Subject: cordless cleaner for family pools

Hello,

We sell pool equipment under our own brand and have it made under contract. Owners of small pools keep asking for a cleaner without a floating cable, so we want a cordless, tracked pool cleaning robot. Plan on 30,000 a year.

It must scrub and vacuum the floor and walls of a pool 8 × 4 m and 1.5 m deep, covering everything at least twice in a run of 2 hours. It should pass about 9 m³ of water an hour through a filter that stops grit down to 150 micron. The filter should hold 2 litres of debris, up to 2 kg when wet. Owners must be able to see when it is full without opening anything. They must also be able to empty it, and renew whatever wears from scrubbing, without tools.

Our carton leaves 400 mm of length, 320 mm of width and 320 mm of height. Dry mass may be 6.5 kg at most. People will haul it out full of water, so wherever they grip it must take a pull of 150 N. It works at depths down to 2 m in chlorinated water, sealed to IP68, and then dries in full sun. It has to charge from the charger we already stock: 25.2 V, 2 A, with a 5.5 × 2.5 mm barrel plug.

The finished robot, without charger, should cost us no more than 170 euros ex works. That is tight, and we would rather lose a refinement than miss it.

The manufacturer is a general appliance maker. It has a machine shop, presses, sheet-metal work, plastics moulding, welding and an assembly hall. Its regular suppliers cover castings, forgings, rubber, foam, springs, plating, electronics and catalogue parts.

Please tell us plainly where a target cannot be met.

Kind regards

The designer's answer:

## What one charge has to do

The pool has 32 m² of floor and 24 × 1.5 = 36 m² of wall. Two passes make 136 m². A brush 184 mm wide at 8 m/min covers 8 × 0.184 × 120 = 177 m² in two hours, or 2.6 passes before time lost in turning.

Four load cases follow:
- climbing a wall
- a stalled track
- a 150 N lift at the handle
- 0.2 bar of water at 2 m

## One traction motor or two

| Choice | Taken | Weighed against it | Why that loses |
|---|---|---|---|
| Steering | one gear motor and a freewheel | a gear motor for each track | End to end, two need 2 × (96.5 + 20) = 233 mm. Even a 320 mm wide robot leaves 222 mm between its cheeks. Side by side they need a deeper motor block, another motor and 408 g |
| Filter | ahead of the pump, in a closed well | after the pump | all debris would go through the propeller, and grit would jam in its gap of about 1 mm |
| Brush drive | gears from the left front wheel | its own motor | a third motor and another sealed shaft |
| Chassis | glass-filled PP | die-cast aluminium | with the same walls it more than doubles in mass and adds nothing to buoyancy, so the robot would not climb |

The cost aim settles the first and third rows.

Ahead, a sprung saw-tooth dog drives the right pinion along with the left. Astern, the dog rides over and a pawl holds the right track, so the robot swings about it. A motor turn of 100° moves the left track 27 mm. Over track centres of 246 mm that is 6° of heading, which the robot keeps when it drives on. The price is that it cannot back in a straight line.

## Pull, torque and what carries them

The motor runs at 87 rpm through 20:20 and 12:40 teeth. The rear wheels turn at 26 rpm, which gives 8.3 m/min before slip.

| Axis | Needs | Has |
|---|---|---|
| Tracks | about 19 N: 3 N weight in water, 1 N drag, 15 N brush (estimate) | 0.85 N m × 40/12 ÷ 0.051 m = 56 N, before losses |
| Brush | about 0.3 N m (estimate) | up to 2 N m at the current limit; turns 46/21 = 2.2 times as fast as the front wheels |
| Propeller | 0.1 N m at 2,800 rpm | 0.1 N m rated, 0.16 N m peak |

The motor's continuous torque is set by the 60 N side load on its gearbox: 0.85 N m ÷ 15 mm ÷ cos 20°. The current limit allows 1.5 N m, which puts 106 N on the gearbox's shaft, so the controller backs off within half a second of a stall. One track may take all of it:
- **Pinion tooth:** 125 N ÷ (7 × 2 × 0.3) = 30 MPa.
- **Shaft at the bearing:** 133 N × 36.8 mm ÷ 50 mm³ = 98 MPa, in stainless steel.
- **Bearing 608:** at most 133 N × 180 ÷ 143 = 167 N, against a static rating of over 1,000 N.
- **Freewheel's seat on the shaft's flat:** 3 × 1,500 ÷ (2.65² × 6) = 107 MPa at its edge, and 61 MPa at rated torque. Acetal yields near 65 MPa, so this is the tightest place in the drive, ahead of the flats in the left pinion and the motor gear at 82 MPa. A stall overloads all three: the current limit must come down below 0.85 N m, which also spares the gearbox, or their seats must be longer. Repeated stalls must then be tested.

## Light enough for a wall

Flooded, the robot should weigh 2 to 3 N (estimate). Two foam floats, round the pump's tower and behind the nose, displace about 530 cm³ and lift 5.2 N; with these alone it would weigh 5 to 6 N, and without them roughly double that. Two more stand beside the filter well and displace about 415 cm³. They take off another 3 N: 4.1 N of lift, less 0.6 N for their own weight and 0.4 N for the heavier cells chosen below.

The propeller stands upright and blows out of the top, which presses the robot onto the surface. Its pitch of 66 mm would move 17 m³/h without slip; I count on about 9. At the guarded outlet the jet gives 2.5 kg/s × 2.3 m/s ≈ 6 N. Without the side floats the tracks would need a friction coefficient near 1, and wet tile seldom gives that. With them they need (3 + 1) ÷ 6 = 0.67. Only a tiled tank can confirm this, with the filter part full, since less flow weakens the jet. Each 100 g of sand in it also adds 0.6 N, so how much it may carry up a wall has to be worked out. The tank must also show that so light a robot still sinks, and lands on its tracks.

Water enters behind the brush, lifts a flap and passes through about 420 cm² of mesh. The well is closed round the canister but for narrow gaps at its joints, so nearly all the pumped water passes the mesh. A second flap drains the well when the robot is lifted out.

## Power and dry rooms

The 25.2 V charger fixes six lithium cells in series. Two in parallel, of 3.2 Ah each, give 12 × 3.6 × 3.2 = 138 Wh. The motors draw 2.4 A × 21.6 V = 52 W, so a charge lasts 2.7 h. Six cells alone would last half as long. Twelve cheaper cells of 2.55 Ah would last 2.1 h when new, which is too short after about 6% fade.

Motors and battery sit in separate housings on O-rings, and three lip seals guard the shafts. One jacketed cable joins the housings, from a sealed M12 plug to a gland. Inside, the leads have loops, so they are plugged in before each housing closes. The on-off slider works a Hall switch by a magnet and needs no hole into the dry room.

Bought parts include the motors, cells, bearings, seals, connectors, relief valve, O-rings, pins and screws.

## Thirty thousand sets of mouldings

If a mould costs 40,000 euros, three years' output carries it at 0.44 euro apiece. That beats machining or fabricating most of these shapes, and it lets bosses, ribs and bearing seats come free.

| Pieces | Material | Process and what it asks |
|---|---|---|
| Chassis, wheels, brush cores, motor case and base, impeller | PP-GF30 | injection moulding; draft, and slides for side features |
| Body, hood, collar, handle, side covers, battery case, rear panel, cowl, outlet tube, slider, bezel | ASA, for the sun | injection moulding |
| Lid, latch, front plate, canister cover, light pipe | PC | injection moulding |
| Canister, well, roof, inlet channel, wheel discs | PP | injection moulding; the canister over its die-cut polyester mesh |
| Wet gears, freewheel, pawl, bushes, axle spacer; dry shaft gear | acetal, which hardly swells | injection moulding |
| Dry motor gear | PA6 | injection moulding |
| Tracks; brush rings, flaps, port cover | TPU; TPE | injection moulding |
| Floats; seals and slider pad | foam | foamed in a mould; die-cut |
| Drive and brush shafts | stainless 316 | turned and tapped, then flats milled and cross holes drilled |
| Clutch spring | stainless 316 | coiled |
| Cell trays; cell strips | PC-ABS V0; plated steel DC01 | injection moulding; stamping |
| Boards | FR4 | assembled circuit boards |

## Building it and opening it again

1. Close the motor block and the battery as separate units.
2. Screw inlet channel, motor block and battery into the chassis, plug in the cable, then fit the side floats and the well.
3. Fit the brush, then gears, wheels, tracks and side covers.
4. Add body and handle, drop in the canister and pin the lid.

The owner pulls the latch, swings the lid back 110° and lifts the canister out. The eight brush rings are slit, so they peel off their cores. The battery's two screws are reached from below, but its plug only once handle and body are off.

## Check against the brief

| Target | Verdict |
|---|---|
| 400 × 320 × 320 mm | met: about 353 × 290 × 287 mm |
| 6.5 kg dry | met as drawn: 6.0 kg; the taller canister and shells have to be added |
| Two passes, floor and walls | to be tested: 2.6 on paper; wall grip is marginal, and as the boards have no heading sensor, a path that leaves no gaps must be devised |
| 2 h run | to be tested: 2.7 h with new cells, or 2.1 h after 20% fade, at a higher price than with 2.55 Ah cells |
| 9 m³/h | to be tested: the propeller takes all its motor's rated torque, so above 1.8 A its pitch or the motor must change |
| 150 micron | met by the mesh; leakage through the well's gaps to be tested |
| 2 litres of debris | missed: about 1.7 L inside; the canister must grow 28 mm taller, and all above it rise as much: 12.6 × 11.4 × 2.8 cm adds 0.40 L, which leaves the inlet flap room to swing, and 315 mm of height still fits the carton |
| 2 kg wet debris | to be tested |
| 150 N lift | to be tested: each rear post screw takes 161 N; the handle may bend 13 mm (estimate), and its weld line lies at the nose, where it can be gripped too; the stress at both grips is still to be calculated |
| IP68 at 2 m | to be tested, once the bending of the housings' flat walls under 0.2 bar is calculated |
| Chlorine and sun | to be tested: the clutch spring is coiled from 316, since in 304 it would be the first piece likely to pit; the acetal needs a grade that stands chlorine, the clear PC one that stands sun, and the cells' heat in the sun needs a sum |
| Existing charger | met: 6 × 4.2 = 25.2 V, matching socket |
| Seeing when it is full | met: lid and canister cover are clear |
| No tools for filter or brush | met for the filter; the brush rings need none, but the pull on their hooks is to be tested; the tracks wear too, and unless they stretch off by hand past the screwed side covers, these must clip on |
| 170 euros | not costed, and open until it is, before release; served by one traction motor, the geared brush and moulded pieces |

## Short of litres

The model that follows doesn't yet have the taller canister, and that holds up its release. It has to be worked out how body, collar, handle and lid rise by 28 mm while the battery and its hood stay where they are, and how the propeller and its outlet tube follow them. The taller canister belongs in the costing, as do the side floats and the 3.2 Ah cells.

design.py (build123d, millimetres) builds the pieces and their assembly, and ends with product, the parts list, where each made piece names the folder of its shop programs. Its other words: bodies: what moves as one, the first standing still; joins: how the copies of a body hold; joints: a tree, each at 0 in the pose drawn; after: joints that move first; holds_by: the pair that keeps a setting, or hand, or load; stops: copies that meet at the end of a range; couples: gears, screws, belts and cables; followers: pushed along until they touch; springs: their two ends; cables: drawn only; order: each copy with the way it comes from, and how far; show: about six seconds of the product at work; comes_out: pulls right out; pushed: stays until it is moved on; limbs: a latch, tab or flap that bends as part of its piece; yearly: how many are made in a year; spec: the ratings, loads, sizes and flows of such a product; drives: what moves each axis; tools: tool points with their payload. Part 1 of 4:

FILE: design.py
"""Cordless tracked pool cleaner. x runs across it, +y toward the brush, z up."""

import functools
import math
from bisect import bisect_left
from itertools import accumulate

from build123d import *


DRAFT, FINE, SHUT_OFF = 1, 0.6, 3.5  # FINE: the draft of holes and deep walls; SHUT_OFF: the lean of an edge along which a mould's halves meet
WALL = 2.5
GATE_RELIEF = 0.6  # depth of a recess that clears the vestige of another piece's gate
COVE, RIB_COVE, GROOVE_COVE = 1.2, 0.6, 0.3  # radii of inside corners: between walls, at ribs, and in grooves and seats
SIDES = (-1, 1)

# Tracks and wheels. Places across the robot are distances from its middle.
WHEELBASE = 246
TRACK_TEETH, REAR_TEETH, FRONT_TEETH = 67, 27, 24
REAR_R, FRONT_R = 49.2, 43.5  # inside of the track
PITCH_LINE = 1.8
BELT, LUG, LUGS = 4, 3, 66
TRACK_X, TRACK_W = 123, 40
TOOTH_W, TOOTH_H = 13, 2.8
REAR_Z = REAR_R + BELT + LUG
RAKE = math.degrees(math.asin((REAR_R - FRONT_R) / WHEELBASE))
GEAR_X, GEAR_W = 105, 8
WEB_X, HUB_END = GEAR_X + GEAR_W, 131
RIM_DROP, RIM_END, SEAT = 3.6, 134, 3
DISC_X, DISC_LIP, HUB_HOLE = 145, 129.4, 22
DISC_SCREWS = [Vector(29, 0).rotate(Axis.Z, a) for a in (90, 210, 330)]  # their holes show on the disc
AXLE_D, BUSH_D, BUSH_END = 10, 16, 134
END_PLAY = 0.3
TRACK_SPAN = WHEELBASE - 2  # between the free track's bends; the wheels stretch it to about 20 N

# Gearing: places are distances along the line from the rear axle to the front axle
DRIVE_M, PINION_Z, REAR_RING_Z = 2, 12, 40
BRUSH_M, IDLER_Z, SUN_Z, FRONT_RING_Z = 1.5, 10, 21, 46
MOTOR_M, MOTOR_Z = 1.5, 20
SHIFT = 0.3
SHAFT_S = DRIVE_M * (REAR_RING_Z - PINION_Z) / 2
MOTOR_S = SHAFT_S + MOTOR_M * MOTOR_Z
DEEPER, IDLER_SPAN = 0.2, 15.7  # the idlers mesh deep, since the play of their posts parts them again
RING_IDLER_R, SUN_IDLER_R = BRUSH_M * (FRONT_RING_Z - IDLER_Z) / 2 + DEEPER, BRUSH_M * (SUN_Z + IDLER_Z) / 2
IDLER_APART = math.degrees(math.acos((RING_IDLER_R**2 + SUN_IDLER_R**2 - IDLER_SPAN**2) / (2 * RING_IDLER_R * SUN_IDLER_R)))
SHAFT_D, SHAFT_MID_D, SHAFT_SHOULDER, SHAFT_FLAT_X, SHAFT_END = 8, 10, 68, 86, 108
FLAT, AXLE_FLAT = 1, 1.5  # depth of the flats on the 8 mm shafts and on the 10 mm axles
TAP_D, TAP_DEPTH = 4, 12
CROSS_PIN_D, CROSS_PIN_X = 3, 56
SPUR_X = 44
IDLER_POST = 6
GATE_R = 12.2  # where the brush gear is gated

# Steering. Ahead, the dog's teeth drive the right track. Astern they ride over, and the backstop holds that track:
# the robot swings left about it, 6 degrees for each 100 of the motor, for as long as the controller backs, and keeps the new heading
DOG_TEETH, DOG_ANGLE, DOG_RAMP, DOG_LIFT, DOG_R = 6, 40, 22, 2, (7, 11)
DOG_X, DOG_DISC, DOG_TRAVEL, SPRING_SEAT, SEAT_HUB_D = 98, 2.5, 2.5, 1.5, 11.5
JAWS, JAW_ANGLE, JAW_R = 3, 58, (8, 10.5)  # by which the spring seat turns the dog
JAW_L = DOG_X - DOG_DISC - DOG_TRAVEL - SHAFT_FLAT_X - SPRING_SEAT
CLUTCH_SPRING = (15, 0.7, 8, 17)  # outside, wire, fitted and free length: 3 N
RATCHET_R, PAWL, PAWL_POST, PAWL_POST_D, PAWL_POST_END = (11.3, 13), 1.4, (34, -14), 8, 110
PAWL_ROOT, PAWL_TOP = PAWL_POST[0] - 9, -RATCHET_R[0] - 0.2

# Brush
BRUSH_R, SLEEVE_R, CORE_R = 51, 29.5, 27  # the blades reach 0.5 past the tracks
RINGS, RING_L, BLADE_ROWS, BLADE = 8, 23, 16, 1.8
CORE_L, CORE_END, CORE_PIN_X = 93, 96.3, 94.2
SLIT, SLIT_ANGLE, HOOK_W = 1.3, 90 + 180 / BLADE_ROWS, 5  # where a ring opens, and its hooks in the core's slots
BRUSH_TURN = 180 / BLADE_ROWS + RAKE

# Side covers
COVER_SCREWS = (59, -54)
COVER_SCREW_Z, COVER_X, COVER_IN, COVER_FOOT = 57, 143.8, 133, 124
SCOOP_L, SCOOP_Z = 114, 37

# Chassis
CHEEK_X, CHEEK_IN, FLOOR_Z, FLOOR, TUB_COVE, TOWER_COVE = 100, 96, 13, 3, 1.5, 0.8
TAIL_Y, TAIL_Z, TAIL_R = -170, 55.3, 30
ARCH_R, NOSE_Y = 54, 162
FENDER = [(175, 100), (162, 103), (149, 107.5), (133, 115), (112, 121), (98, 119.5), (82, 112), (58, 105), (25, 104), (-20, 105), (-60, 107), (-95, 109), (-175, 109)]
CHEEK_STEP = [(-53, 104), (-63, 112.5), (-95, 112.5), (-95, 104)]  # each cheek rises into the body ahead of the hood
POSTS = [(s * x, y) for x, y in ((82, -18), (60, 92)) for s in SIDES]
INLET_Y, INLET_W, INLET_D, THROAT_W = 52, 170, 18, 110
INLET_SCREWS = [(s * 50, INLET_Y - 17) for s in SIDES]
DRAIN_Y, FLAP_SCREW_X, FLAP_ROOT = 9, 45, 17
FLAP_Y, FLAP_HINGE = 4.25, -7.5  # from a flap's middle to its leaf's middle and to its hinge
CHEEK_BUSH_D, CHEEK_BUSH_X, CHEEK_BOSS_END, CHEEK_BUSH_END = 15, 96.7, 101.5, 103
SHAFT_HOLE = 2 * RATCHET_R[1] + 3  # in each cheek, wide enough for the ratchet's tips to run clear

# Body: half width, front, rear, fullness in front, fullness behind, bow, height, share of the fender line, slope of the skin
WAIST_Z, SEAM_Z, HOOD_TOP = 137, 196, 190.5
BODY = [
    (100.8, 162.4, -170, 14, 10, 9, 92, 0, 0),
    (100.6, 162.2, -170, 14, 10, 9, -4, 1, 0),
    (100.4, 161.9, -170, 14, 10, 9, 2, 1, 5),
    (99.5, 160.6, -169, 14, 10, 9, 6, 1, 30),
    (97.5, 156, -168, 14, 10, 8.5, 8.5, 1, 55),
    (96.2, 145, -167, 13, 10, 7, 9.6, 1, 60),
    (95.2, 131, -166, 12, 10, 5, 10.3, 1, 60),
    (94.2, 119, -165, 11, 10, 3, 11.2, 1, 55),
    (93.2, 111, -164, 10, 10, 2, 36.5, 0.8, 35),
    (92.4, 107.5, -160, 9, 9, 1, 87, 0.4, 12),
    (92, 107, -154, 8.5, 8, 1, WAIST_Z, 0, 0),
    (93.5, 108.5, -146, 8, 7, 1, 147, 0, 0),
    (96.5, 111.5, -140, 7.5, 5.6, 1, 160, 0, 0),
    (99.5, 114.5, -139, 7, 4.9, 1, 173, 0, 0),
    (102.2, 117.5, -140, 7, 4.6, 1, 185, 0, 0),
    (104.9, 120.5, -141.3, 7, 4.5, 1, SEAM_Z + 2, 0, 0),
]
PLAN_Y = -10  # where the shells are widest
HOOD_EDGE = [(-91, 80), (-95.2, 158), (-101.5, 172), (-110, 183), (-117, HOOD_TOP)]  # its upright run leans by the mould's shut-off angle
COLLAR_SCREWS, COLLAR_POST = [(s * 48, -127) for s in SIDES], SEAM_Z + 14

# Collar, with the same columns as the body
COLLAR_TOP, COLLAR_FRONT = 235, -62
COLLAR = [
    (104.6, 120, -141.2, 7, 4.5, 0, SEAM_Z - 2, 0, 0),
    (103.4, 119, -140.2, 7, 4.5, 0, 205, 0, 0),
    (101.4, 117, -138.6, 7, 4.5, 0, 215, 0, 12),
    (98.4, 114, -136.4, 7, 4.5, 0, 224, 0, 25),
    (94, 110, -133.4, 7, 4.5, 0, 230.5, 0, 48),
    (88, 105, -129.5, 7, 4.5, 0, 234, 0, 70),
    (82, 100, -125.5, 7, 4.5, 0, COLLAR_TOP, 0, 88),
]

# Handle: middle of the band's lower edge, of its upper edge, and its crown, from the nose to the bridge
BAND = 4.4
HANDLE = [
    ((0, 156, 156), (0, 155, 179), 0.1),
    ((40, 154, 156), (39.7, 153, 179.1), 0.1),
    ((76, 145, 155.5), (75.4, 144.1, 179.7), 0.1),
    ((96.5, 126, 155), (95.5, 125.5, 181), 0.1),
    ((104.5, 90, 154.5), (103.3, 90, 183.5), 0.1),
    ((107.6, 40, 154.5), (106.4, 40, 187), 0.1),
    ((108.7, -6, 156), (107.4, 1, 189.8), 0.1),
    ((108.9, -38, 161), (107.4, -21, 194), 0.1),
    ((108.5, -62, 177), (106.5, -42, 208.5), 0.2),
    ((107, -87, 201), (104, -66, 228), 0.4),
    ((102, -112, 224), (97.5, -93, 249), 0.9),
    ((91, -134, 244), (84.5, -115, 267), 2.3),
    ((73, -147, 255.5), (66, -127, 277), 4.3),
    ((41, -153, 262), (37, -132, 282.5), 5.3),
    ((0, -155, 264.5), (0, -134, 284.5), 5.6),
]
DECK_Z, DECK_TILT, DECK, DECK_REAR, DECK_FRONT = 189.5, 4, 3, -27, 127
POST_WEB, POST_WEB_SPAN, POST_WEB_Z = 2.6, 11, 166  # two webs tie each rear post to the band

# Lid, measured from the deck, with the same columns as the body
LID_H, LID_SIDE_END, LID_EAR = 45, -61.5, 68
LID = [
    (100.6, 126.4, -240, 6, 8, 5, -2, 0, 0),
    (98.8, 124, -239, 6, 8, 6, 10, 0, 8),
    (96.2, 120.8, -238, 6, 8, 7, 22, 0, 16),
    (92.6, 116, -236, 6, 8, 7, 32, 0, 30),
    (87.6, 109, -232, 6, 8, 7, 39, 0, 50),
    (81, 99.5, -226, 6, 8, 6, 43.4, 0, 70),
    (73, 89, -218, 6, 8, 5, LID_H, 0, 86),
]
LID_FIELD, LID_FIELD_Y, LID_STEP = (146, 144, 18), 10, 0.8  # the raised field on its top
HINGE_Y, HINGE_Z, KNUCKLE_X, KNUCKLE_L, KNUCKLE_D, HINGE_PIN_D = -112, 240.5, 55, 16, 8, 3
KNUCKLE_BORE = 3.5  # runs clear of the ridges of a grooved pin ISO 8740, which are 3.2 across
LID_OPEN = 109.7  # past centre, against the handle
LATCH_W, LATCH_TOP, LATCH_ROOT, LATCH, LATCH_LEAN, LATCH_BEND = 70, 42, 18, 1.6, 11, 6
PLATE_W, PLATE_H, PLATE_V = 64, 23, 29

# Filter canister
CAN_W, CAN_D, CAN_Y, CAN_TOP, CAN_H, CAN_DRAFT, CAN_WALL = 132, 120, 17, 212, 120, 1, 2
WINDOW_H, WINDOW_W, MESH, MESH_LAP = 107, (114, 102), 0.5, 2.5  # 425 cm2 of 150 micron mesh, drawn as plain sheet
CAN_FLOOR, CHIMNEY_H, CHIMNEY_LEAD_IN, CAN_LEDGE = CAN_TOP - CAN_H, 24, 1.5, 14
CAN_SEAL, INLET_SEAL, SQUEEZE = 4, 8, 0.3  # foam
SPIGOT = [size - 2 * (CAN_WALL + CAN_SEAL * (1 - SQUEEZE)) for size in (CAN_W, CAN_D)]
COVER_RISE, COVER_COVE, COVER_VENTS = 8, 1, [(s * (SPIGOT[0] / 2 - 12), e * (SPIGOT[1] / 2 - 12)) for s in SIDES for e in SIDES]
CAN_SEAL_SHAPE, INLET_SEAL_SHAPE = (*SPIGOT, 2.2, CAN_SEAL), (THROAT_W + 4, INLET_D + 2, 4.5, INLET_SEAL)

# Filter well: the shut room from which the pump draws
WELL_W, WELL_D, WELL_Y, WELL_WALL = 148, 138, 15, 2
WELL_TOP, WELL_FLOOR = CAN_TOP - WALL - WELL_WALL, CAN_FLOOR - INLET_SEAL * (1 - SQUEEZE) - WELL_WALL
NECK_W, NECK_D, NECK_Y, NECK_FLOOR = 84, 80, -75.4, 130
WELL_SCREWS = [(s * 28, y) for y in (-20, 29) for s in SIDES]

# Motor block
BLOCK_W, BLOCK_D, BLOCK_Y, BLOCK_WALL = 140, 77, -78.5, 3
BASE_Z, ROOF_Z, FLANGE, FLANGE_H = 20, 88, 10, 4.2
CASE_Z = BASE_Z + BLOCK_WALL
BLOCK_RING = (BLOCK_W + 0.4, BLOCK_D + 0.4, 9.2, 2.5)  # the path and the cord of O-ring 130 x 2.5
BOSS_OUT = 5.9  # from the case's wall to its screws
BLOCK_MOUNTS = [(s * 37, BLOCK_Y + e * (BLOCK_D / 2 + BOSS_OUT)) for s in SIDES for e in SIDES]
BLOCK_SCREWS = [(x * k / 2, y) for x, y in BLOCK_MOUNTS for k in (1, 3)] + [(s * (BLOCK_W / 2 + BOSS_OUT), y) for s in SIDES for y in (-48, -75.5, -116)]
PILOT_H, PILOT_WALL, PILOT_PLAY = 7, 2.4, 0.1
MOTOR_FACE_X, CRADLE_X, CRADLE_Z = 38, -50, 38.5
GEARBOX_D, GEARBOX_L, GEARBOX_BOSS, GEARBOX_SHAFT, MOTOR_PCD, MOTOR_L = 36, 39.5, 22, 20, 28, 57
MAIN_BOARD, MAIN_BOARD_AT, MAIN_HOLES = (78, 62), (-6, -79, 29), [(s * 35, e * 27) for s in SIDES for e in SIDES]
BLOCK_GLAND, GLAND_WALL, TRUNK_D = (-50, -70), 2, 5
SEAL_X, SEAL_D, SEAL_W = 75.5, 22, 7  # bearing 608 and seal 8 x 22 x 7
PUMP_Y, PUMP_Z, TOWER_R, PUMP_PCD = -84, 168, 27, 37
PUMP_D, PUMP_L, PUMP_SHAFT = 45, 78, 50
TOWER_TOP = PUMP_Z + BLOCK_WALL
IMPELLER_Z, IMPELLER_R, IMPELLER_PITCH, IMPELLER_H = 202, 23.2, 66, 18
SLOT_TOP, SLOTS, TUBE_TOP, TUBE_FOOT = 201, 12, 236, 28.8

# Floats: with them the flooded robot weighs 2 to 3 N
FLOAT_W, FLOAT_D, FLOAT_Y, FLOAT_TOP = 174, 63, -85.1, 146
NOSE_FLOAT, NOSE_FLOAT_AT = (105, 75, 19.4), (0, 103.2, 104)
SIDE_FLOAT = [(61.5, 95.5, -8.2, 40.3, 16, 84), (74.4, 87.5, -8.2, 70, 83, 178)]  # the right one's foot under the well, and its flank between well and body

# Outlet cowl: radius and height above the collar
COWL = [(31.2, 2), (29.4, 12), (25, 22), (18.5, 30)]
COWL_FLANGE, COWL_HOLE, COWL_MOUTH, COWL_SLANT, COWL_COVE, VANE_COVE = 34, 29.4, 21.5, 19, 0.7, 0.5

# Battery block, measured from the middle of the rear panel: across, up, and outward
PANEL_W, PANEL_H, PANEL_R, PANEL_Y, PANEL_Z, PANEL_LEAN = 182, 123, 12, -166.8, 126.5, 2.6
FIELD_W, FIELD_H, FIELD_V, RIDGE, FIELD = 146, 80, 3.5, 4, 2.5
PANEL_DEEP, BOX_W, BOX_H, BOX_DEEP = 11, 162, 104, 49
PANEL_SCREWS = [(x, e * 56) for x in (-72, -24, 24, 72) for e in SIDES] + [(s * 85.7, 8) for s in SIDES]
BOX_FLANGE, BOX_BACK = -PANEL_DEEP, -PANEL_DEEP - 4
BOX_RING = (BOX_W + 0.4, BOX_H + 0.4, 7.3, 2)  # the path and the cord of O-ring 162 x 2
BOX_R, BOX_LIP, LIP_PLAY, SEAL_WALL, BOX_COVE = 7, 2.5, 0.15, 3, 0.9
APRON_W, APRON_LOW, APRON_TOP = 189, -71, -42
BOX_FOOT_X, BOX_FOOT_V, BOX_FOOT_W = 48, -63.4, -31
SLIDER_AT, BEZEL_W, BEZEL_H, SLIDER_TRAVEL, KNOB_V = (44, 2.5), 25, 53, 8, 9
BEZEL_GATE, SLIDER_GATE = -25.1, -8  # how far above the middle of each its gate lies
LAMP_AT = (44, 35)
PORT_AT, ANCHOR_X, STRAP_X, STRAP_W, STRAP_H = (-42, 30), -72, -48, 76, 22
STRAP_HINGE = ANCHOR_X - STRAP_X + 6
CELL_D, CELL_L, CELL_PITCH, PACK_AT = 18.4, 65, 18.8, (-19.8, -13.2, -26.6)  # 18650 cells
TRAY_W, TRAY_D = 5 * CELL_PITCH + CELL_D + 0.4, CELL_PITCH + CELL_D + 0.3
TRAY_FLOOR, TRAY_FOOT, TRAY_WINDOW, DIMPLE_D = 1, 1.8, 8.8, 6
LINK_W, TAB_W, TAB_OFFSET, STRIP_HOLE = 30, 15, 2, 1.6
LINK_NOTCH = (7, 2.5, 1)  # width, depth and corner radius
THERMISTOR_D, THERMISTOR_L = 3, 8
PACK_BOARD, PACK_BOARD_AT, PACK_HOLES = (36, 90), (58.5, 0, -40.5), [(-13, -40), (13, 40)]
SWITCH_BOARD, SWITCH_BOARD_AT, SWITCH_HOLES = (30, 46), (55, 18, -11), [(10, -18), (10, 18)]
BOX_OUTLET, BOX_VALVE, TAB_REACH = (-60, 36), (56, 33), 6.5
PLUG_REACH, PLUG_TURN, PLUG_ARM = 8.5, 26, 29  # angled M12 plug
SLIDER_PAD = (19, 9.5, 4.5)  # foam
BOARD, STRIP = 1.6, 0.3

# Middles of the plugs and wire pads on the boards
TRACTION_PLUG, SUPPLY_PLUG, PUMP_PLUG = (-24, -25), (-11, -25), (10, -25)
BALANCE_PLUG, CHARGE_PLUG, OUTPUT_PLUG, SWITCH_PLUG, SENSOR_PLUG = (-6.5, 26), (7, 26), (-1, 39.5), (10, -22), (14, -4)
MINUS_PAD, PLUS_PAD, SWITCH_PADS = (-13.5, 36), (-13, -15), (-2, -19.5)


def lean(length, draft=DRAFT):
    return abs(length) * math.tan(math.radians(draft))


def on_line(s):
    """y and z of the axis that lies s ahead of the rear axle."""
    return -WHEELBASE / 2 + s * math.cos(math.radians(RAKE)), REAR_Z - s * math.sin(math.radians(RAKE))


def axle(side, s):
    """The frame of a wheel or gear: z points outward on that side, x forward along the line of axes."""
    return Pos(0, *on_line(s)) * Rot(-RAKE, 0, 0) * Plane((0, 0, 0), (0, 1, 0), (side, 0, 0)).location


def brush_place(side):
    return axle(side, WHEELBASE) * Rot(0, 0, side * BRUSH_TURN)


def shaft_place(side):
    """The drive shaft's frame, with x toward its flats."""
    return axle(side, SHAFT_S) * Rot(0, 0, side * 90)


def meshing(tooth, count, toward, mate):
    """The angle of a tooth of the mate, which lies in the direction toward from a gear that has a tooth at the angle tooth."""
    return toward + 180 + 180 / mate + (toward - tooth) * count / mate


# Both idlers, seen from the left with the front axle as origin
IDLERS = [Vector(-RING_IDLER_R, 0), Vector(-SUN_IDLER_R, 0).rotate(Axis.Z, IDLER_APART)]
IDLER_TOOTH = [0, meshing(0, IDLER_Z, math.degrees(math.atan2(IDLERS[1].Y, IDLERS[1].X + RING_IDLER_R)), IDLER_Z)]
SUN_TOOTH = meshing(IDLER_TOOTH[1], IDLER_Z, IDLER_APART, SUN_Z)
IDLER_PLACES = [axle(-1, WHEELBASE) * Pos(spot) * Rot(0, 0, tooth) for spot, tooth in zip(IDLERS, IDLER_TOOTH)]
DECK_PLACE = Pos(0, 0, DECK_Z) * Rot(-DECK_TILT, 0, 0)
PANEL_PLACE = Pos(0, PANEL_Y, PANEL_Z) * Rot(90 - PANEL_LEAN, 0, 0)


def peg(d, z0, z1, draft=DRAFT):
    """A round boss or hole, d across at z0, that narrows toward z1."""
    plane = Plane((0, 0, z0), (1, 0, 0), (0, 0, math.copysign(1, z1 - z0)))
    if not draft:
        return Solid.make_cylinder(d / 2, abs(z1 - z0), plane)
    return Solid.make_cone(d / 2, d / 2 - lean(z1 - z0, draft), abs(z1 - z0), plane)


def frame(w, d, r, z, x=0, y=0):
    """A rectangle with round corners at height z."""
    wire = Wire.make_rect(w, d)
    return (wire.fillet_2d(r, wire.vertices()) if r else wire).moved(Pos(x, y, z))


def pad(w, d, r, z0, z1, draft=DRAFT):
    """A block or pocket with round corners, w by d at z0, that narrows toward z1."""
    less = lean(z1 - z0, draft) if draft else 0
    return Solid.make_loft([frame(w, d, r, z0), frame(w - 2 * less, d - 2 * less, r and max(r - less, 0.3), z1)], ruled=True)


def eased(solid, r, way):
    """A block or pocket with the edge of its upper (1) or lower (-1) end rounded."""
    return solid.fillet(r, solid.faces().sort_by(Axis.Z)[-(way > 0)].edges())


def inside_corners(shape):
    """The edges at which two faces meet in a sharp hollow."""
    seen, corners = {}, ShapeList()
    for face in shape.faces():
        for edge in face.edges():
            normal = face.normal_at(edge @ 0.5)
            if seen.setdefault(edge, normal).cross(normal).dot(edge % 0.5) > 0.7:
                corners.append(edge)
    return corners


def across(points, x0, x1):
    """A side profile of (y, z) points, drawn from x0 to x1; a list among the points is a smooth run."""
    runs = [[Vector(x0, *q) for q in (p if isinstance(p, list) else [p])] for p in points]
    edges = [(Edge.make_three_point_arc(*r) if len(r) == 3 else Edge.make_spline(r)) for r in runs if len(r) > 1]
    edges += [Edge.make_line(a[-1], b[0]) for a, b in zip(runs, runs[1:] + runs[:1])]
    return Solid.extrude(Face(Wire(edges)), (x1 - x0, 0, 0))


def blend(rows, steps):
    """More rows between the given ones, on curves that never overshoot them."""
    rates = [[v - u for u, v in zip(a, b)] for a, b in zip(rows, rows[1:])]
    slopes = [rates[0], *([2 * p * q / (p + q) if p * q > 0 else 0 for p, q in zip(a, b)] for a, b in zip(rates, rates[1:])), rates[-1]]
    mix = lambda t, a, b, p, q: (1 + 2 * t) * (1 - t) ** 2 * a + t * (1 - t) ** 2 * p + t * t * (3 - 2 * t) * b + t * t * (t - 1) * q
    return [[mix(i / steps, *v) for v in zip(rows[k], rows[k + 1], slopes[k], slopes[k + 1])] for k in range(len(rows) - 1) for i in range(steps)] + [list(rows[-1])]


FENDER_LINE = blend(FENDER, 12)


def fender(y):
    """Height of the seam between chassis and body."""
    (y0, z0), (y1, z1) = next(((a, b) for a, b in zip(FENDER_LINE, FENDER_LINE[1:]) if b[0] <= y), FENDER_LINE[-2:])
    return z0 + (z1 - z0) * (y - y0) / (y1 - y0)


def under_fender(lift=0.0, half=200):
    return across([[(y, fender(y) + lift) for y in range(175, -176, -7)], (-260, fender(-175) + lift), (-260, -60), (260, -60), (260, fender(175) + lift)], -half, half)


def girth(row, inset=0.0, count=56):
    """The points round a shell at one of its rows, inset under its skin."""
    half, front, rear, full_front, full_rear, bow, z, share, slope = row
    inward, down = inset * math.cos(math.radians(slope)), inset * math.sin(math.radians(slope))
    points = []
    for k in range(count):
        t = 2 * math.pi * k / count
        t += 0.14 * math.sin(4 * t)
        c, s = math.sin(t), -math.cos(t)
        n, reach = (full_front, front - PLAN_Y) if s > 0 else (full_rear, PLAN_Y - rear)
        size = (abs(c) ** n + abs(s) ** n) ** (1 / n)
        y = PLAN_Y + (reach - inward - bow * (s > 0) * (c / size) ** 2) * s / size
        points.append(Vector((half - inward) * c / size, y, z + share * fender(y) - down))
    return points


def hoop(points):
    return Wire([Edge.make_spline(points, periodic=True, parameters=list(range(len(points) + 1)))])


def girths(rows, inset, count):
    """Rings at even steps through the rows: a loft through uneven ones bulges."""
    fine = blend([[v for p in girth(row, inset) for v in p] for row in rows], 40)
    run = [0, *accumulate(sum(math.dist(a[i : i + 3], b[i : i + 3]) for i in range(0, len(a), 3)) for a, b in zip(fine, fine[1:]))]
    picked = [fine[min(bisect_left(run, run[-1] * k / (count - 1)), len(fine) - 1)] for k in range(count)]
    return [[Vector(ring[i : i + 3]) for i in range(0, len(ring), 3)] for ring in picked]


def skin(rows, inset=0.0, open_top=False):
    """The solid inside a shell's skin. An inset one runs out past the open ends."""
    rings = girths(rows, inset, 2 * len(rows))
    rings[0] = [p - Vector(0, 0, inset / 2) for p in rings[0]]
    if open_top:
        rings[-1] = [p + Vector(0, 0, inset / 2) for p in rings[-1]]
    return Solid.make_loft([hoop(ring) for ring in rings])


def upright(row, inset, z0, z1, draft=DRAFT):
    """A row's outline as a wall from z0, narrowing toward z1."""
    level = lambda z, more: hoop(girth((*row[:6], z, 0, 0), inset + more))
    return Solid.make_loft([level(z0, 0), level(z1, math.copysign(lean(z1 - z0, draft), draft))], ruled=True)


def involute(module, count, shift=0.0, inner=False):
    """Outline of a 20 degree spur gear with a tooth on +x; inner: the room inside a ring gear."""
    pitch, pressure = module * count / 2, math.radians(20)
    base = pitch * math.cos(pressure)
    tip, root = (pitch + module * (shift + k) for k in ((1.25, -0.8) if inner else (1, -1.25)))
    roll = lambda r: math.tan(a := math.acos(min(base / r, 1))) - a
    half = lambda r: (math.pi / 2 + 2 * shift * math.tan(pressure) + (0.09 if inner else -0.09)) / count + roll(pitch) - roll(r)
    at = lambda r, a: (r * math.cos(a), r * math.sin(a), 0)
    low = max(root, base) if base > root + 0.3 else root
    edges = []
    for k in range(count):
        a, step = 2 * math.pi * k / count, 2 * math.pi / count
        for way in SIDES:
            edges.append(Edge.make_three_point_arc(*(at(r, a + way * half(r)) for r in (low, (low + tip) / 2, tip))))
            if low > root:
                edges.append(Edge.make_line(at(root, a + way * half(low)), at(low, a + way * half(low))))
        edges.append(Edge.make_line(at(tip, a - half(tip)), at(tip, a + half(tip))))
        edges.append(Edge.make_line(at(root, a + half(low)), at(root, a + step - half(low))))
    face = Face(Wire(edges))
    return face if face.normal_at().Z > 0 else -face


def hub_bore(d, seat, mouth, straight=7.8, flat=FLAT):
    """A hub's hole, with its flat on +x: straight from seat, then opening toward mouth."""
    knee = seat + math.copysign(straight, mouth - seat)
    profile = [(d / 2, seat), (d / 2, knee), (d / 2 + lean(mouth - knee, FINE), mouth)]
    hole = turned((0, seat), *profile, (0, mouth))
    beyond = Wire.make_polygon([*((r - flat, -d, z) for r, z in profile), (d, -d, mouth), (d, -d, seat)])
    return hole.cut(Solid.extrude(Face(beyond), (0, 2 * d, 0))) if flat else hole


def sector(r0, r1, a0, a1, z):
    at = lambda r, a: (r * math.cos(math.radians(a)), r * math.sin(math.radians(a)), z)
    arcs = [Edge.make_three_point_arc(at(r, a0), at(r, (a0 + a1) / 2), at(r, a1)) for r in (r0, r1)]
    return Face(Wire([arcs[0], Edge.make_line(at(r0, a1), at(r1, a1)), arcs[1], Edge.make_line(at(r1, a0), at(r0, a0))]))


def turned(*points):
    """A solid of revolution about z from (r, z) points."""
    return Solid.revolve(Face(Wire.make_polygon([(r, 0, z) for r, z in points])), 360, Axis.Z)


def ring_groove(w, d, r, cord, z, way):
    """The groove for an O-ring in a face at z: it squeezes the cord by a quarter and is filled to 80%."""
    wide, end = 1.3 * cord, z + way * 0.75 * cord
    return eased(pad(w + wide, d + wide, r + wide / 2, z, end, 0).cut(pad(w - wide, d - wide, r - wide / 2, z, end, 0)).solid(), GROOVE_COVE, way)


CUT, KEEP = Mode.SUBTRACT, Mode.INTERSECT


# ---------------------------------------------------------------- tracks, wheels and brush


def track_outline(out, span=TRACK_SPAN):
    """Side view of the track's path, so far outside its inner face; the middle of the rear bend is the origin."""
    rear, front, a = REAR_R + out, FRONT_R + out, math.radians(RAKE)
    at = lambda x, r, way: (x + r * math.sin(a), way * r * math.cos(a), 0)
    return Wire([
        Edge.make_three_point_arc((-rear, 0, 0), (-rear * math.sqrt(0.5), -rear * math.sqrt(0.5), 0), at(0, rear, -1)),
        Edge.make_line(at(0, rear, -1), at(span, front, -1)),
        Edge.make_three_point_arc(at(span, front, -1), (span + front, 0, 0), at(span, front, 1)),
        Edge.make_line(at(span, front, 1), at(0, rear, 1)),
        Edge.make_three_point_arc(at(0, rear, 1), (-rear * math.sqrt(0.5), rear * math.sqrt(0.5), 0), (-rear, 0, 0)),
    ])


def along_track(out, count):
    """Even places on that path: x across the track, y along it, z outward."""
    path = track_outline(out)
    spots = [(path.position_at(k / count), path.tangent_at(k / count)) for k in range(count)]
    return [Plane(p, (0, 0, 1), t.cross(Vector(0, 0, 1))).location for p, t in spots]


def tread_lug():
    """A forked rib that wraps both edges of the track."""
    half = TRACK_W / 2 - 0.2
    with BuildPart() as lug:
        for z, w in ((-1.5, 2.2), (LUG, 0.6)):  # half the width of a prong, at its root and its crest
            side = [(-half, w + 0.4), (-6, w + 0.7), (6, 4.2 + w), (half, 5.6 + w), (half, 5.6 - w), (7, 4.3 - w)]
            with BuildSketch(Plane.XY.offset(z)):
                Polygon(*[(x, -y) for x, y in side], (2.6 * w - 3.6, 0), *side[::-1], align=None)
        loft(ruled=True)
        with BuildSketch(Plane.XZ):
            with BuildLine():
                Polyline((-half, 0), (-half, -3), (half, -3), (half, 0), (half - 3, 1.9))
                ThreePointArc((half - 3, 1.9), (0, LUG - 0.05), (3 - half, 1.9))
                Line((3 - half, 1.9), (-half, 0))
            make_face()
        extrude(amount=8, both=True, mode=KEEP)
    return lug.part


def make_track():
    lug = tread_lug()
    tooth = Solid.make_loft([frame(TOOTH_W, 4.8, 0, -PITCH_LINE + 0.5), frame(TOOTH_W - 1, 2.8, 0, -PITCH_LINE - TOOTH_H)], ruled=True)
    with BuildPart() as track:
        extrude(Face(track_outline(BELT)), TRACK_W / 2, both=True)
        chamfer([e for e in track.edges() if abs(e.center().Z) > TRACK_W / 2 - 0.1], 1.2)
        extrude(Face(track_outline(0)), TRACK_W, both=True, mode=CUT)
        add([lug.moved(place * Rot(0, 0, 180 * k)) for k, place in enumerate(along_track(BELT, LUGS))])
        add([tooth.moved(place) for place in along_track(PITCH_LINE, TRACK_TEETH)])
    return track.part


def wheel(radius, cogs, module, ring_teeth):
    """A toothed rim on a web, with a ring gear on its inner side"""
    rim, flange, ring = radius - RIM_DROP, WEB_X + 3, module * (ring_teeth / 2 - 1)
    with BuildPart() as part:
        with BuildSketch(Plane.XZ):
            Polygon((BUSH_D / 2, WEB_X), (ring, WEB_X), (ring, GEAR_X), (rim, GEAR_X), (rim + 0.15, WEB_X), (radius, WEB_X), (radius, flange), (rim + 0.2, flange),
                    (rim, RIM_END - SEAT), (rim, RIM_END - 0.4), (rim - 0.4, RIM_END), (rim - 2.2, RIM_END), (rim - 2.5, flange), (BUSH_D / 2 + 3, flange),
                    (BUSH_D / 2 + 2.7, DISC_LIP), (BUSH_D / 2 + 0.6, DISC_LIP), (BUSH_D / 2 + 0.18, DISC_LIP - 0.5), align=None)
        revolve(axis=Axis.Z)
        fillet(inside_corners(part).filter_by(lambda e: abs(e.radius - ring) > 0.1 and e.radius < rim + 0.18), COVE)
        extrude(involute(module, ring_teeth, SHIFT, inner=True).moved(Pos(0, 0, GEAR_X)), GEAR_W, mode=CUT)
        with PolarLocations(0, cogs):
            cog = lambda z, less: Wire.make_polygon([(rim - 1, -2.3 + less, z), (radius - 0.05 - less, -1.5 + less, z), (radius - 0.05 - less, 1.5 - less, z), (rim - 1, 2.3 - less, z)])
            add(Solid.make_loft([cog(flange - 0.5, 0), cog(RIM_END - SEAT - 0.2, 0.16)], ruled=True))
        fillet(inside_corners(part).filter_by(lambda e: e.center().Z > flange + 1 and e.length > 10), RIB_COVE)  # at the cogs' roots
        with PolarLocations((rim + BUSH_D / 2) / 2, 6):
            add(pad(rim - BUSH_D / 2 - 3, 2, 0, flange - 0.5, HUB_END - 4))
        with Locations(*DISC_SCREWS):  # towers that sink the disc's screws below the gears
            add(peg(11.8, flange - 0.5, HUB_END))
            fillet(inside_corners(part).filter_by(lambda e: e.center().Z > flange - 0.1 and math.hypot(e.center().X, e.center().Y) < rim - 1.5), RIB_COVE)
            add([peg(7.4, WEB_X, HUB_END - WALL), peg(3.8, HUB_END - WALL, HUB_END, 0)], mode=CUT)
        with PolarLocations(ring - 3, 3, 30):  # vents and drains
            add(peg(4.5, flange, WEB_X, 0), mode=CUT)
    return part.part


def make_rear_wheel():
    return wheel(REAR_R, REAR_TEETH, DRIVE_M, REAR_RING_Z)


def make_front_wheel():
    """A shallow groove in its web passes over the brush gear's gate"""
    with BuildPart() as part:
        add(wheel(FRONT_R, FRONT_TEETH, BRUSH_M, FRONT_RING_Z))
        with BuildSketch(Plane.XZ):
            with Locations((GATE_R, WEB_X + GATE_RELIEF / 2)):
                Trapezoid(4.6, GATE_RELIEF, 30)
        revolve(axis=Axis.Z, mode=CUT)
    return part.part


def wheel_disc(radius):
    """A dished cap with a sunk hub; it is screwed to the wheel from behind. Its skirt keeps the track's teeth in line, and its lip lies behind the bush's flange."""
    rim, edge, hub = radius - RIM_DROP + 0.4, radius - 0.2, HUB_HOLE / 2
    with BuildPart() as disc:
        with BuildSketch(Plane.XZ):
            with BuildLine():
                Polyline((edge - 0.2, DISC_X - 3), (edge, RIM_END - SEAT), (rim + 0.4, RIM_END - SEAT), (rim, RIM_END - SEAT + 0.4), (rim, RIM_END), (rim - 0.6, RIM_END), (rim - 0.3 - 0.45, DISC_X - 4.2))
                ThreePointArc((rim - 0.75, DISC_X - 4.2), (radius * 0.6, DISC_X - 2.7), (hub + 2.2, DISC_X - 3.6))
                Polyline((hub + 2.2, DISC_X - 3.6), (hub + 1.9, DISC_LIP), (BUSH_D / 2 + 0.4, DISC_LIP), (BUSH_D / 2 + 0.4, HUB_END + 0.2), (hub - 0.3, HUB_END + 0.2), (hub, DISC_X - 3.2))
                ThreePointArc((hub, DISC_X - 3.2), (hub + 1.4, DISC_X - 1.3), (hub + 4, DISC_X - 0.5))
                ThreePointArc((hub + 4, DISC_X - 0.5), (radius * 0.6, DISC_X - 0.2), (edge - 4.5, DISC_X - 1.6))
                Polyline((edge - 4.5, DISC_X - 1.6), (edge - 3.5, DISC_X - 0.8), (edge - 2, DISC_X - 0.8))
                ThreePointArc((edge - 2, DISC_X - 0.8), (edge - 0.75, DISC_X - 1.5), (edge - 0.2, DISC_X - 3))
            make_face()
        revolve(axis=Axis.Z)
        with Locations(*DISC_SCREWS):
            add(peg(7, DISC_X - 2, HUB_END))
            add(peg(3.05, DISC_X + 1, HUB_END, FINE), mode=CUT)
    return disc.part


def make_rear_disc():
    return wheel_disc(REAR_R)


def make_front_disc():
    return wheel_disc(FRONT_R)


def flat_key(deep, z0, z1, draft):
    """What lies beyond an axle's flat, so deep at z0; its face leans outward by the draft toward z1."""
    x = AXLE_D / 2 - deep
    return Solid.extrude(Face(Wire.make_polygon([(x, -6, z0), (x + lean(z1 - z0, draft), -6, z1), (9, -6, z1), (9, -6, z0)])), (0, 12, 0))


def make_wheel_bush():
    """Keyed and screwed to the axle's end; the wheel turns on it, behind its flange."""
    r, bore = BUSH_D / 2, AXLE_D / 2
    with BuildPart() as bush:
        with BuildSketch(Plane.XZ):
            Polygon((bore + 0.5, WEB_X), (r - 0.5, WEB_X), (r - 0.12, WEB_X + 0.5), (r + 0.06, HUB_END + 0.5), (10, HUB_END + 0.5), (10, BUSH_END - 0.6), (9.4, BUSH_END),
                    (2.2, BUSH_END), (2.2, HUB_END), (bore + 0.02, HUB_END), (bore + 0.2, WEB_X + 0.4), align=None)
        revolve(axis=Axis.Z)
        add(flat_key(AXLE_FLAT - 0.05, HUB_END, WEB_X + 6, FINE) & peg(AXLE_D + 1, WEB_X, HUB_END, 0))
    return bush.part


def pinion_head():
    with BuildPart() as head:
        extrude(involute(DRIVE_M, PINION_Z, SHIFT).moved(Pos(0, 0, GEAR_X - 0.5)), GEAR_W - 0.5)
        add(peg(14, WEB_X, SHAFT_END), mode=CUT)
    return head.part


def make_drive_pinion():
    """On the shaft's left flat"""
    with BuildPart() as pinion:
        add(pinion_head())
        add(peg(14, GEAR_X, SHAFT_FLAT_X))
        add(hub_bore(SHAFT_D + 0.1, SHAFT_END, SHAFT_FLAT_X), mode=CUT)
        chamfer(pinion.faces().sort_by(Axis.Z)[0].inner_wires()[0].edges(), 0.4)
    return pinion.part


def saw_teeth():
    """The clutch's teeth, on z = 0: a square face toward the clockwise side, and a ramp behind it."""
    ramp = slab(-20, 20, -20, 20, 0, 10).moved(Rot(0, 0, DOG_ANGLE) * Rot(-DOG_RAMP, 0, 0))
    tooth = Solid.extrude(sector(*DOG_R, 0, DOG_ANGLE, 0), (0, 0, DOG_LIFT - 0.1)).cut(ramp)
    return [tooth.rotate(Axis.Z, 360 * k / DOG_TEETH) for k in range(DOG_TEETH)]


def make_clutch_pinion():
    """Free on the shaft's right end. The dog drives the teeth on its face, and the backstop lies in those round its rim"""
    foot, (root, tip), pitch = DOG_X + DOG_LIFT, RATCHET_R, 360 / DOG_TEETH
    on_rim = lambda r, a: Vector(r, 0).rotate(Axis.Z, a)
    with BuildPart() as pinion:
        add(pinion_head())
        with BuildSketch(Plane.XY.offset(foot)):
            with BuildLine():
                for a in (k * pitch for k in range(DOG_TEETH)):
                    ThreePointArc(on_rim(root, a), on_rim((root + tip) / 2, a + pitch / 2), on_rim(tip, a + pitch))
                    Line(on_rim(tip, a + pitch), on_rim(root, a + pitch))
            make_face()
        extrude(amount=GEAR_X - 0.5 - foot)
        with Locations(Pos(0, 0, foot) * Rot(0, 0, -0.2) * Rot(180, 0, 0)):
            add(saw_teeth())
        add(peg(SHAFT_D + 0.2, foot, SHAFT_END, 0), mode=CUT)
        add(turned((0, SHAFT_END + 1), (7.4, SHAFT_END + 1), (7.3, foot + 2.5), (5.9, foot + 2.5), (5.8, SHAFT_END - 0.05), (0, SHAFT_END - 0.05)), mode=CUT)
        add(turned((0, foot), (SHAFT_D / 2 + 0.5, foot), (0, foot + SHAFT_D / 2 + 0.5)), mode=CUT)
    return pinion.part


def jaw(z0, z1):
    """One jaw of dog or spring seat, from its root at z0 to its tip, which has a lead-in."""
    way = math.copysign(1, z1 - z0)
    level = lambda z, less: sector(JAW_R[0] + less, JAW_R[1] - less, (a := math.degrees(less / JAW_R[0])), JAW_ANGLE - a, z).outer_wire()
    taper = lean(z1 - z0, FINE)
    return Solid.make_loft([level(z0, 0), level(z1 - way * 0.3, taper), level(z1, taper + 0.3)], ruled=True)


def make_clutch_dog():
    """Slides on the spring seat's hub and between its jaws; the spring keeps its teeth in the pinion's"""
    back = DOG_X - DOG_DISC
    with BuildPart() as dog:
        add(peg(2 * DOG_R[1] + 1, DOG_X, back, 0))
        with PolarLocations(0, JAWS):
            add(jaw(back, back - JAW_L))
        with Locations((0, 0, DOG_X)):
            add(saw_teeth())
        add(peg(SEAT_HUB_D + 0.1, back, DOG_X, 0), mode=CUT)
        chamfer(dog.edges().filter_by(lambda e: e.is_closed).group_by(Axis.Z)[0].sort_by(SortBy.RADIUS)[0], 0.3)
    return dog.part


def make_spring_seat():
    """Keyed on the shaft's right flat, against its end. Its jaws turn the dog as far out as the dog's teeth lie, so that the dog lifts freely under torque"""
    face, end = SHAFT_FLAT_X + SPRING_SEAT, DOG_X + DOG_LIFT - END_PLAY
    with BuildPart() as seat:
        add([peg(2 * DOG_R[1], SHAFT_FLAT_X, face, 0), peg(SEAT_HUB_D, face, end, FINE)])
        chamfer(seat.edges().group_by(Axis.Z)[-1], 0.4)
        with PolarLocations(0, JAWS, 180 / JAWS):
            add(jaw(face, face + JAW_L - END_PLAY))
        add(hub_bore(SHAFT_D + 0.1, end, SHAFT_FLAT_X, 6), mode=CUT)
    return seat.part


def make_clutch_spring():
    outside, wire, fitted, _ = CLUTCH_SPRING
    return make_ring(outside - 2 * wire, outside, fitted)


def make_backstop():
    """A springy pawl, keyed and screwed on a post of the right cheek. Ahead, the pinion's ratchet lifts it by 1.5 mm; astern, it stands against a tooth"""
    (x, y), foot, top = PAWL_POST, CHEEK_X + 0.4, PAWL_TOP
    with BuildPart() as pawl:
        with BuildSketch(Plane.XY.offset(foot)):
            Polygon((0.1, top), (0.1, top - PAWL), (PAWL_ROOT, top - PAWL), (x - 4, top - PAWL - 1.5), (x - 4, top + 1), (PAWL_ROOT, top), align=None)
        extrude(amount=GEAR_X - 1.5 - foot)
        with Locations((x, y)):
            add(peg(PAWL_POST_D + 4.4, foot, PAWL_POST_END + 2))
            add([hub_bore(PAWL_POST_D + 0.06, PAWL_POST_END, foot, 2), peg(3.2, PAWL_POST_END, PAWL_POST_END + 2, 0)], mode=CUT)
    return pawl.part


def make_idler():
    """Two in a row lie between the left front wheel's ring and the brush gear, so that the brush turns with the wheels. The wheel's web keeps them on their posts"""
    with BuildPart() as idler:
        extrude(involute(BRUSH_M, IDLER_Z, SHIFT).moved(Pos(0, 0, GEAR_X - 0.5)), GEAR_W)
        add(peg(IDLER_POST + 0.28, GEAR_X - 1, WEB_X, 0), mode=CUT)
        chamfer(idler.faces().sort_by(Axis.Z)[0].inner_wires()[0].edges(), 0.4)
    return idler.part


def make_brush_gear():
    """On the brush shaft's flat"""
    top = WEB_X - END_PLAY
    with BuildPart() as gear:
        extrude(involute(BRUSH_M, SUN_Z, -SHIFT).moved(Pos(0, 0, top - GEAR_W) * Rot(0, 0, SUN_TOOTH + BRUSH_TURN)), GEAR_W)
        add(peg(15, top - GEAR_W, CHEEK_BUSH_END + 0.15, 0))
        add(turned((7.8, top - GEAR_W), (11, top - GEAR_W), (10.9, top - 3), (7.9, top - 3)), mode=CUT)
        add(hub_bore(AXLE_D + 0.1, top, CHEEK_BUSH_END, flat=AXLE_FLAT), mode=CUT)
    return gear.part


def make_axle_spacer():
    top, foot = WEB_X - END_PLAY, CHEEK_BUSH_END + 0.15
    with BuildPart() as spacer:
        with BuildSketch(Plane.XZ):
            Polygon((5.3, foot), (7.3, foot), (7.5, top - 2.5), (11, top - 2.5), (11, top), (5.05, top), (5.05, foot + 0.3), align=None)
        revolve(axis=Axis.Z)
        add(Solid.make_box(2.5, 8, top - foot, Plane((AXLE_D / 2 - AXLE_FLAT + 0.05, -4, foot))) & peg(AXLE_D + 1, foot, top, 0))
    return spacer.part


def make_cheek_bush():
    """The brush shaft's plain bearing, lubricated by the pool; a flat keeps it from turning in the cheek"""
    bore = AXLE_D / 2 + 0.09
    with BuildPart() as bush:
        add([hub_bore(CHEEK_BUSH_D, CHEEK_BUSH_X, CHEEK_BOSS_END, 0.5, 0.8), peg(CHEEK_BUSH_D + 4, CHEEK_BOSS_END, CHEEK_BUSH_END, 0)])
        add(turned((0, CHEEK_BUSH_X), (bore + 0.4, CHEEK_BUSH_X), (bore, CHEEK_BUSH_X + 0.4), (bore, CHEEK_BUSH_END), (0, CHEEK_BUSH_END)), mode=CUT)
    return bush.part


def make_brush_shaft():
    """Carries the brush on two cross pins, and both front wheels turn on it. Its flats lie outside the journals"""
    with BuildPart() as shaft:
        Cylinder(AXLE_D / 2 - 0.005, 2 * HUB_END)
        chamfer(shaft.edges().filter_by(GeomType.CIRCLE), 0.5)
        for s in SIDES:
            add([tapped_end(s, HUB_END), slab(AXLE_D / 2 - AXLE_FLAT, 9, -9, 9, *sorted((s * CHEEK_BUSH_END, s * HUB_END))), cross_hole(s * CORE_PIN_X)], mode=CUT)
    return shaft.part


def cross_hole(z):
    return peg(CROSS_PIN_D, -10, 10, 0).moved(Pos(0, 0, z) * Rot(0, 90, 0))


def tapped_end(side, end):
    """An M4 hole with its drill's point, in a shaft's end."""
    return turned(*[(r, side * (end - z)) for r, z in ((0, 0), (TAP_D / 2, 0), (TAP_D / 2, TAP_DEPTH), (1.65, TAP_DEPTH), (1.65, TAP_DEPTH + 3), (0, TAP_DEPTH + 4))])


def core_hollow(more=0.0):
    return peg(2 * CORE_R - 3.9 + more, 0, CORE_L - 3.5, 0.8)


def core_slots():
    """Two slots along the core, for the rings' hooks; they open toward -y and +y."""
    x, long = (CORE_R - 1.4) * math.cos(math.radians(SLIT_ANGLE)), CORE_L - 3.5
    slot = pad(HOOK_W + 1.2, long, 0, CORE_R - 5, 2 * CORE_R, -DRAFT)
    return [slot.moved(Plane((x, 0, long / 2 - 0.7), (1, 0, 0), (0, s, 0)).location) for s in SIDES]


def make_brush_core():
    """Half of the roller, ribbed inside. It floods and drains through its slots and the holes in its end; the shaft's pin lies in its hub"""
    with BuildPart() as core:
        add(peg(2 * CORE_R + 0.9, 0, CORE_L - 1, 0.55))
        add(core_hollow(), mode=CUT)
        add(peg(15.8, CORE_L - 3.5, 4, 0.55))
        with PolarLocations(0, 4, 45):
            rib = lambda z, r0, r1, t: Wire.make_polygon([(r0, -t, z), (r1, -t, z), (r1, t, z), (r0, t, z)])
            add(Solid.make_loft([rib(CORE_L - 3, 6.5, CORE_R - 2, 1.3), rib(4, 6.5, CORE_R - 1, 0.5)], ruled=True))
        add(peg(17, CORE_L - 1, CORE_END))
        fillet(inside_corners(core).filter_by_position(Axis.Z, 5, CORE_L), RIB_COVE)
        add([*core_slots(), hub_bore(AXLE_D + 0.1, CORE_END, 4, flat=0), slab(-9, 9, -1.55, 1.55, CORE_PIN_X - 1.6, CORE_END)], mode=CUT)
        with PolarLocations(18.5, 4):
            add(peg(10, CORE_L - 3.5, CORE_L - 1, 0), mode=CUT)
    return core.part

def make_brush_ring():
    """Rows of long and short slanted blades in turn. Two rings, turned face to face, make one long blade.
    Slit through one of its two hooks, a ring wraps round the core and peels off it without a tool."""
    half = RING_L / 2
    with BuildPart() as ring:
        Cylinder(SLEEVE_R, RING_L)
        for first, start, end, slant, pivot in ((0, 2 - half, half + 1, 3, half), (360 / BLADE_ROWS, 1.5 - half, half - 1.5, 9, 0)):
            with BuildSketch(Plane.XZ, mode=Mode.PRIVATE) as blade:
                Polygon((SLEEVE_R - 1, start), (BRUSH_R, start + 1.5), (BRUSH_R, end), (SLEEVE_R - 1, end), align=None)
                fillet([v for v in blade.vertices() if v.X > BRUSH_R - 1 and v.Y < half], 2.5)
            leaf = Solid.extrude(blade.sketch.face().moved(Pos(0, -BLADE / 2, 0)), (0, BLADE, 0)).rotate(Axis((0, 0, pivot), (1, 0, 0)), slant)
            with PolarLocations(0, BLADE_ROWS // 2, first):
                add(leaf)
        Box(4 * BRUSH_R, 4 * BRUSH_R, RING_L, mode=KEEP)
        Cylinder(CORE_R - 0.65, RING_L, mode=CUT)
        with BuildSketch():
            hook = [(CORE_R, HOOK_W / 2), (CORE_R - 3.6, HOOK_W / 2), (CORE_R - 3.9, HOOK_W / 2 + 1.8), (CORE_R - 4.7, HOOK_W / 2 + 1.8), (CORE_R - 7.5, HOOK_W / 2 - 0.8)]
            for s in SIDES:
                Polygon(*[(x, -y) for x, y in hook], *hook[::-1], align=None, rotation=s * SLIT_ANGLE)
        extrude(amount=half - 3, both=True)
        add(slab(10, SLEEVE_R + 1, -SLIT / 2, SLIT / 2, -half, half).rotate(Axis.Z, SLIT_ANGLE), mode=CUT)
    return ring.part


def cover_outline(inset, z):
    """The side cover between the track's runs and the wheels, in the frame of the rear axle."""
    rear, front, slope = REAR_R + 1 + inset, FRONT_R + 1 + inset, math.tan(math.radians(RAKE))
    x0, x1 = 23 + 2.8 * inset, WHEELBASE - 22 - 2 * inset
    edge = lambda x: REAR_R - 1.5 - inset - slope * x
    y0, y1 = math.sqrt(rear**2 - x0**2), math.sqrt(front**2 - (WHEELBASE - x1) ** 2)
    edges = [Edge.make_three_point_arc((x0, y0, z), (rear, 0, z), (x0, -y0, z)), Edge.make_three_point_arc((x1, y1, z), (WHEELBASE - front, 0, z), (x1, -y1, z))]
    for way in SIDES:
        edges += Wire.make_polygon([(x0, way * y0, z), (x0, way * edge(x0), z), (x1, way * edge(x1), z), (x1, way * y1, z)], close=False).edges()
    return Wire(edges)


def cover_slab(inset0, z0, inset1, z1):
    return Solid.make_loft([cover_outline(inset0, z0), cover_outline(inset1, z1)], ruled=True)


def on_cover(y, z):
    return (axle(1, 0).inverse() * Pos(0, y, z)).position


def scoop(more):
    """The spindle that hollows the side cover."""
    half, middle = SCOOP_L / 2 + 8, on_cover(sum(COVER_SCREWS) / 2, SCOOP_Z)
    arc = Edge.make_three_point_arc((-half, 0, 7.7 + more), (0, 0, 11.5 + more), (half, 0, 7.7 + more))
    outline = Wire([arc, *Wire.make_polygon([arc @ 1, (half, 0, 0), (-half, 0, 0), arc @ 0], close=False).edges()])
    return Solid.revolve(Face(outline), 360, Axis.X).moved(Pos(middle.X, middle.Y, COVER_X + 8.6))


def cover_holes():
    return [(p.X, p.Y) for p in (on_cover(y, COVER_SCREW_Z) for y in COVER_SCREWS)]


def cover_room():
    """The hollow behind a side cover; the coves of its two runs and two arches meet in mitres"""
    room = cover_slab(WALL - 0.3, COVER_IN, WALL, COVER_X - WALL)
    edges = room.faces().sort_by(Axis.Z)[-1].edges().sort_by(SortBy.LENGTH)
    return room.fillet(COVE, edges[-2:]) & room.fillet(COVE, edges[-4:-2])


@functools.cache
def make_right_cover():
    with BuildPart() as cover:
        add(cover_slab(0, COVER_IN, 0.3, COVER_X))
        add(cover_room(), mode=CUT)
        add(scoop(WALL) & Solid.make_box(400, 200, 20, Plane((-50, -100, COVER_X - 21))))
        add(scoop(0), mode=CUT)
        for x, r in ((0, REAR_R), (WHEELBASE, FRONT_R)):  # raised lips round the wheels
            lip = turned((r, COVER_X - 0.5), (r, DISC_X), (r + 4.5, DISC_X), (r + 11, COVER_X - 0.3)).moved(Pos(x, 0))
            add(lip & cover_slab(0.4, COVER_X - 1, 1.1, DISC_X + 1))
        with Locations(*cover_holes()):
            add(peg(11.4, COVER_X - 1, COVER_FOOT))
            fillet(inside_corners(cover).filter_by(lambda e: e.is_closed), RIB_COVE)
            add(peg(7, DISC_X + 1, COVER_FOOT + WALL), mode=CUT)
            add(peg(3.2, DISC_X, COVER_FOOT, 0), mode=CUT)
    return cover.part


def make_left_cover():
    return mirror(make_right_cover(), Plane.XZ)


# ---------------------------------------------------------------- chassis and shells


def tub_line(inset):
    """Side view of the tub, from the rear wall along the floor and over the brush to the nose."""
    y, z = on_line(WHEELBASE)
    tail, arch, k = TAIL_R - inset, ARCH_R + inset, math.sqrt(0.5)
    cy, cz = TAIL_Y + 0.3 + TAIL_R, FLOOR_Z + TAIL_R
    at = lambda a: (y + arch * math.cos(math.radians(a)), z + arch * math.sin(math.radians(a)))
    return [(TAIL_Y + inset, TAIL_Z), [(cy - tail, cz), (cy - tail * k, cz - tail * k), (cy, cz - tail)], (y - arch - 0.7, FLOOR_Z + inset), [at(179), at(130), at(72)], (NOSE_Y + 30, 92 + inset)]


def tub_room(inset, half):
    """What lies above the tub's floor and between its cheeks."""
    side_view = across([*tub_line(inset), (260, 92 + inset), (260, 200), (-260, 200), (-260, TAIL_Z)], -150, 150)
    return side_view & pad(2 * half + 2 * lean(187, 0.55), 700, 0, 200, 0, 0.55)


def tub_hollows():
    """The hollows above and below the tub's floor, coved along the cheeks and at the foot of the arch."""
    above, below = tub_room(FLOOR, CHEEK_IN).solid(), pad(2 * CHEEK_IN + 2.2, 700, 0, 0, 115, 0.55).cut(tub_room(0, 120)).solid()
    along = lambda room: [e for e in room.edges() if abs(e.center().X) > CHEEK_IN - 1 and TAIL_Y - 1 < e.center().Y < NOSE_Y + 30 and FLOOR_Z - 1 < e.center().Z < 115]
    foot = above.edges().filter_by(Axis.X).group_by(Axis.Z)[0].sort_by(Axis.Y)[-1]
    return above.fillet(TUB_COVE, [*along(above), foot]), below.fillet(TUB_COVE, along(below))


def nose_hollow():
    """The hollow behind the lip under the nose, coved along its foot."""
    *_, (_, _, knee), tip = tub_line(FLOOR)
    floor = Plane((0, *tip), (1, 0, 0), (0, knee[1] - tip[1], tip[0] - knee[0]))
    room = (upright(BODY[1], 4.8, 80, 130, -0.6) & slab(-150, 150, 110, 200, 0, 150)).split(floor).solid()
    return room.fillet(COVE, room.edges().sort_by(Axis.Z)[:1])


def shaft_slot(x0, x1):
    y, z = on_line(SHAFT_S)
    return across([(y - 5, z), (y + 5, z), (y + 6, 125), (y - 6, 125)], x0, x1)


def cheek_holes(side):
    """Holes through one cheek, for the drive shaft and the brush shaft."""
    return [peg(SHAFT_HOLE, CHEEK_X + 4, CHEEK_IN - 1).moved(axle(side, SHAFT_S)), hub_bore(CHEEK_BUSH_D + 0.06, CHEEK_IN - 0.5, CHEEK_X + 4, 1.7, 0.8).moved(axle(side, WHEELBASE))]


def box_foot(side):
    """The sole of one of the battery case's feet, in the panel's frame, with z downward."""
    return Pos(side * BOX_FOOT_X, BOX_FOOT_V, BOX_FOOT_W) * Rot(90, 0, 0)


def cover_screw(side, y):
    return Plane((0, y, COVER_SCREW_Z), (0, 1, 0), (side, 0, 0)).location


def slab(x0, x1, y0, y1, z0, z1):
    return Solid.make_box(x1 - x0, y1 - y0, z1 - z0, Plane((x0, y0, z0)))


def drains(z0, z1):
    return [pad(32, 16, 3, z0, z1).moved(Pos(x, DRAIN_Y)) for x in (-37, 0, 37)]
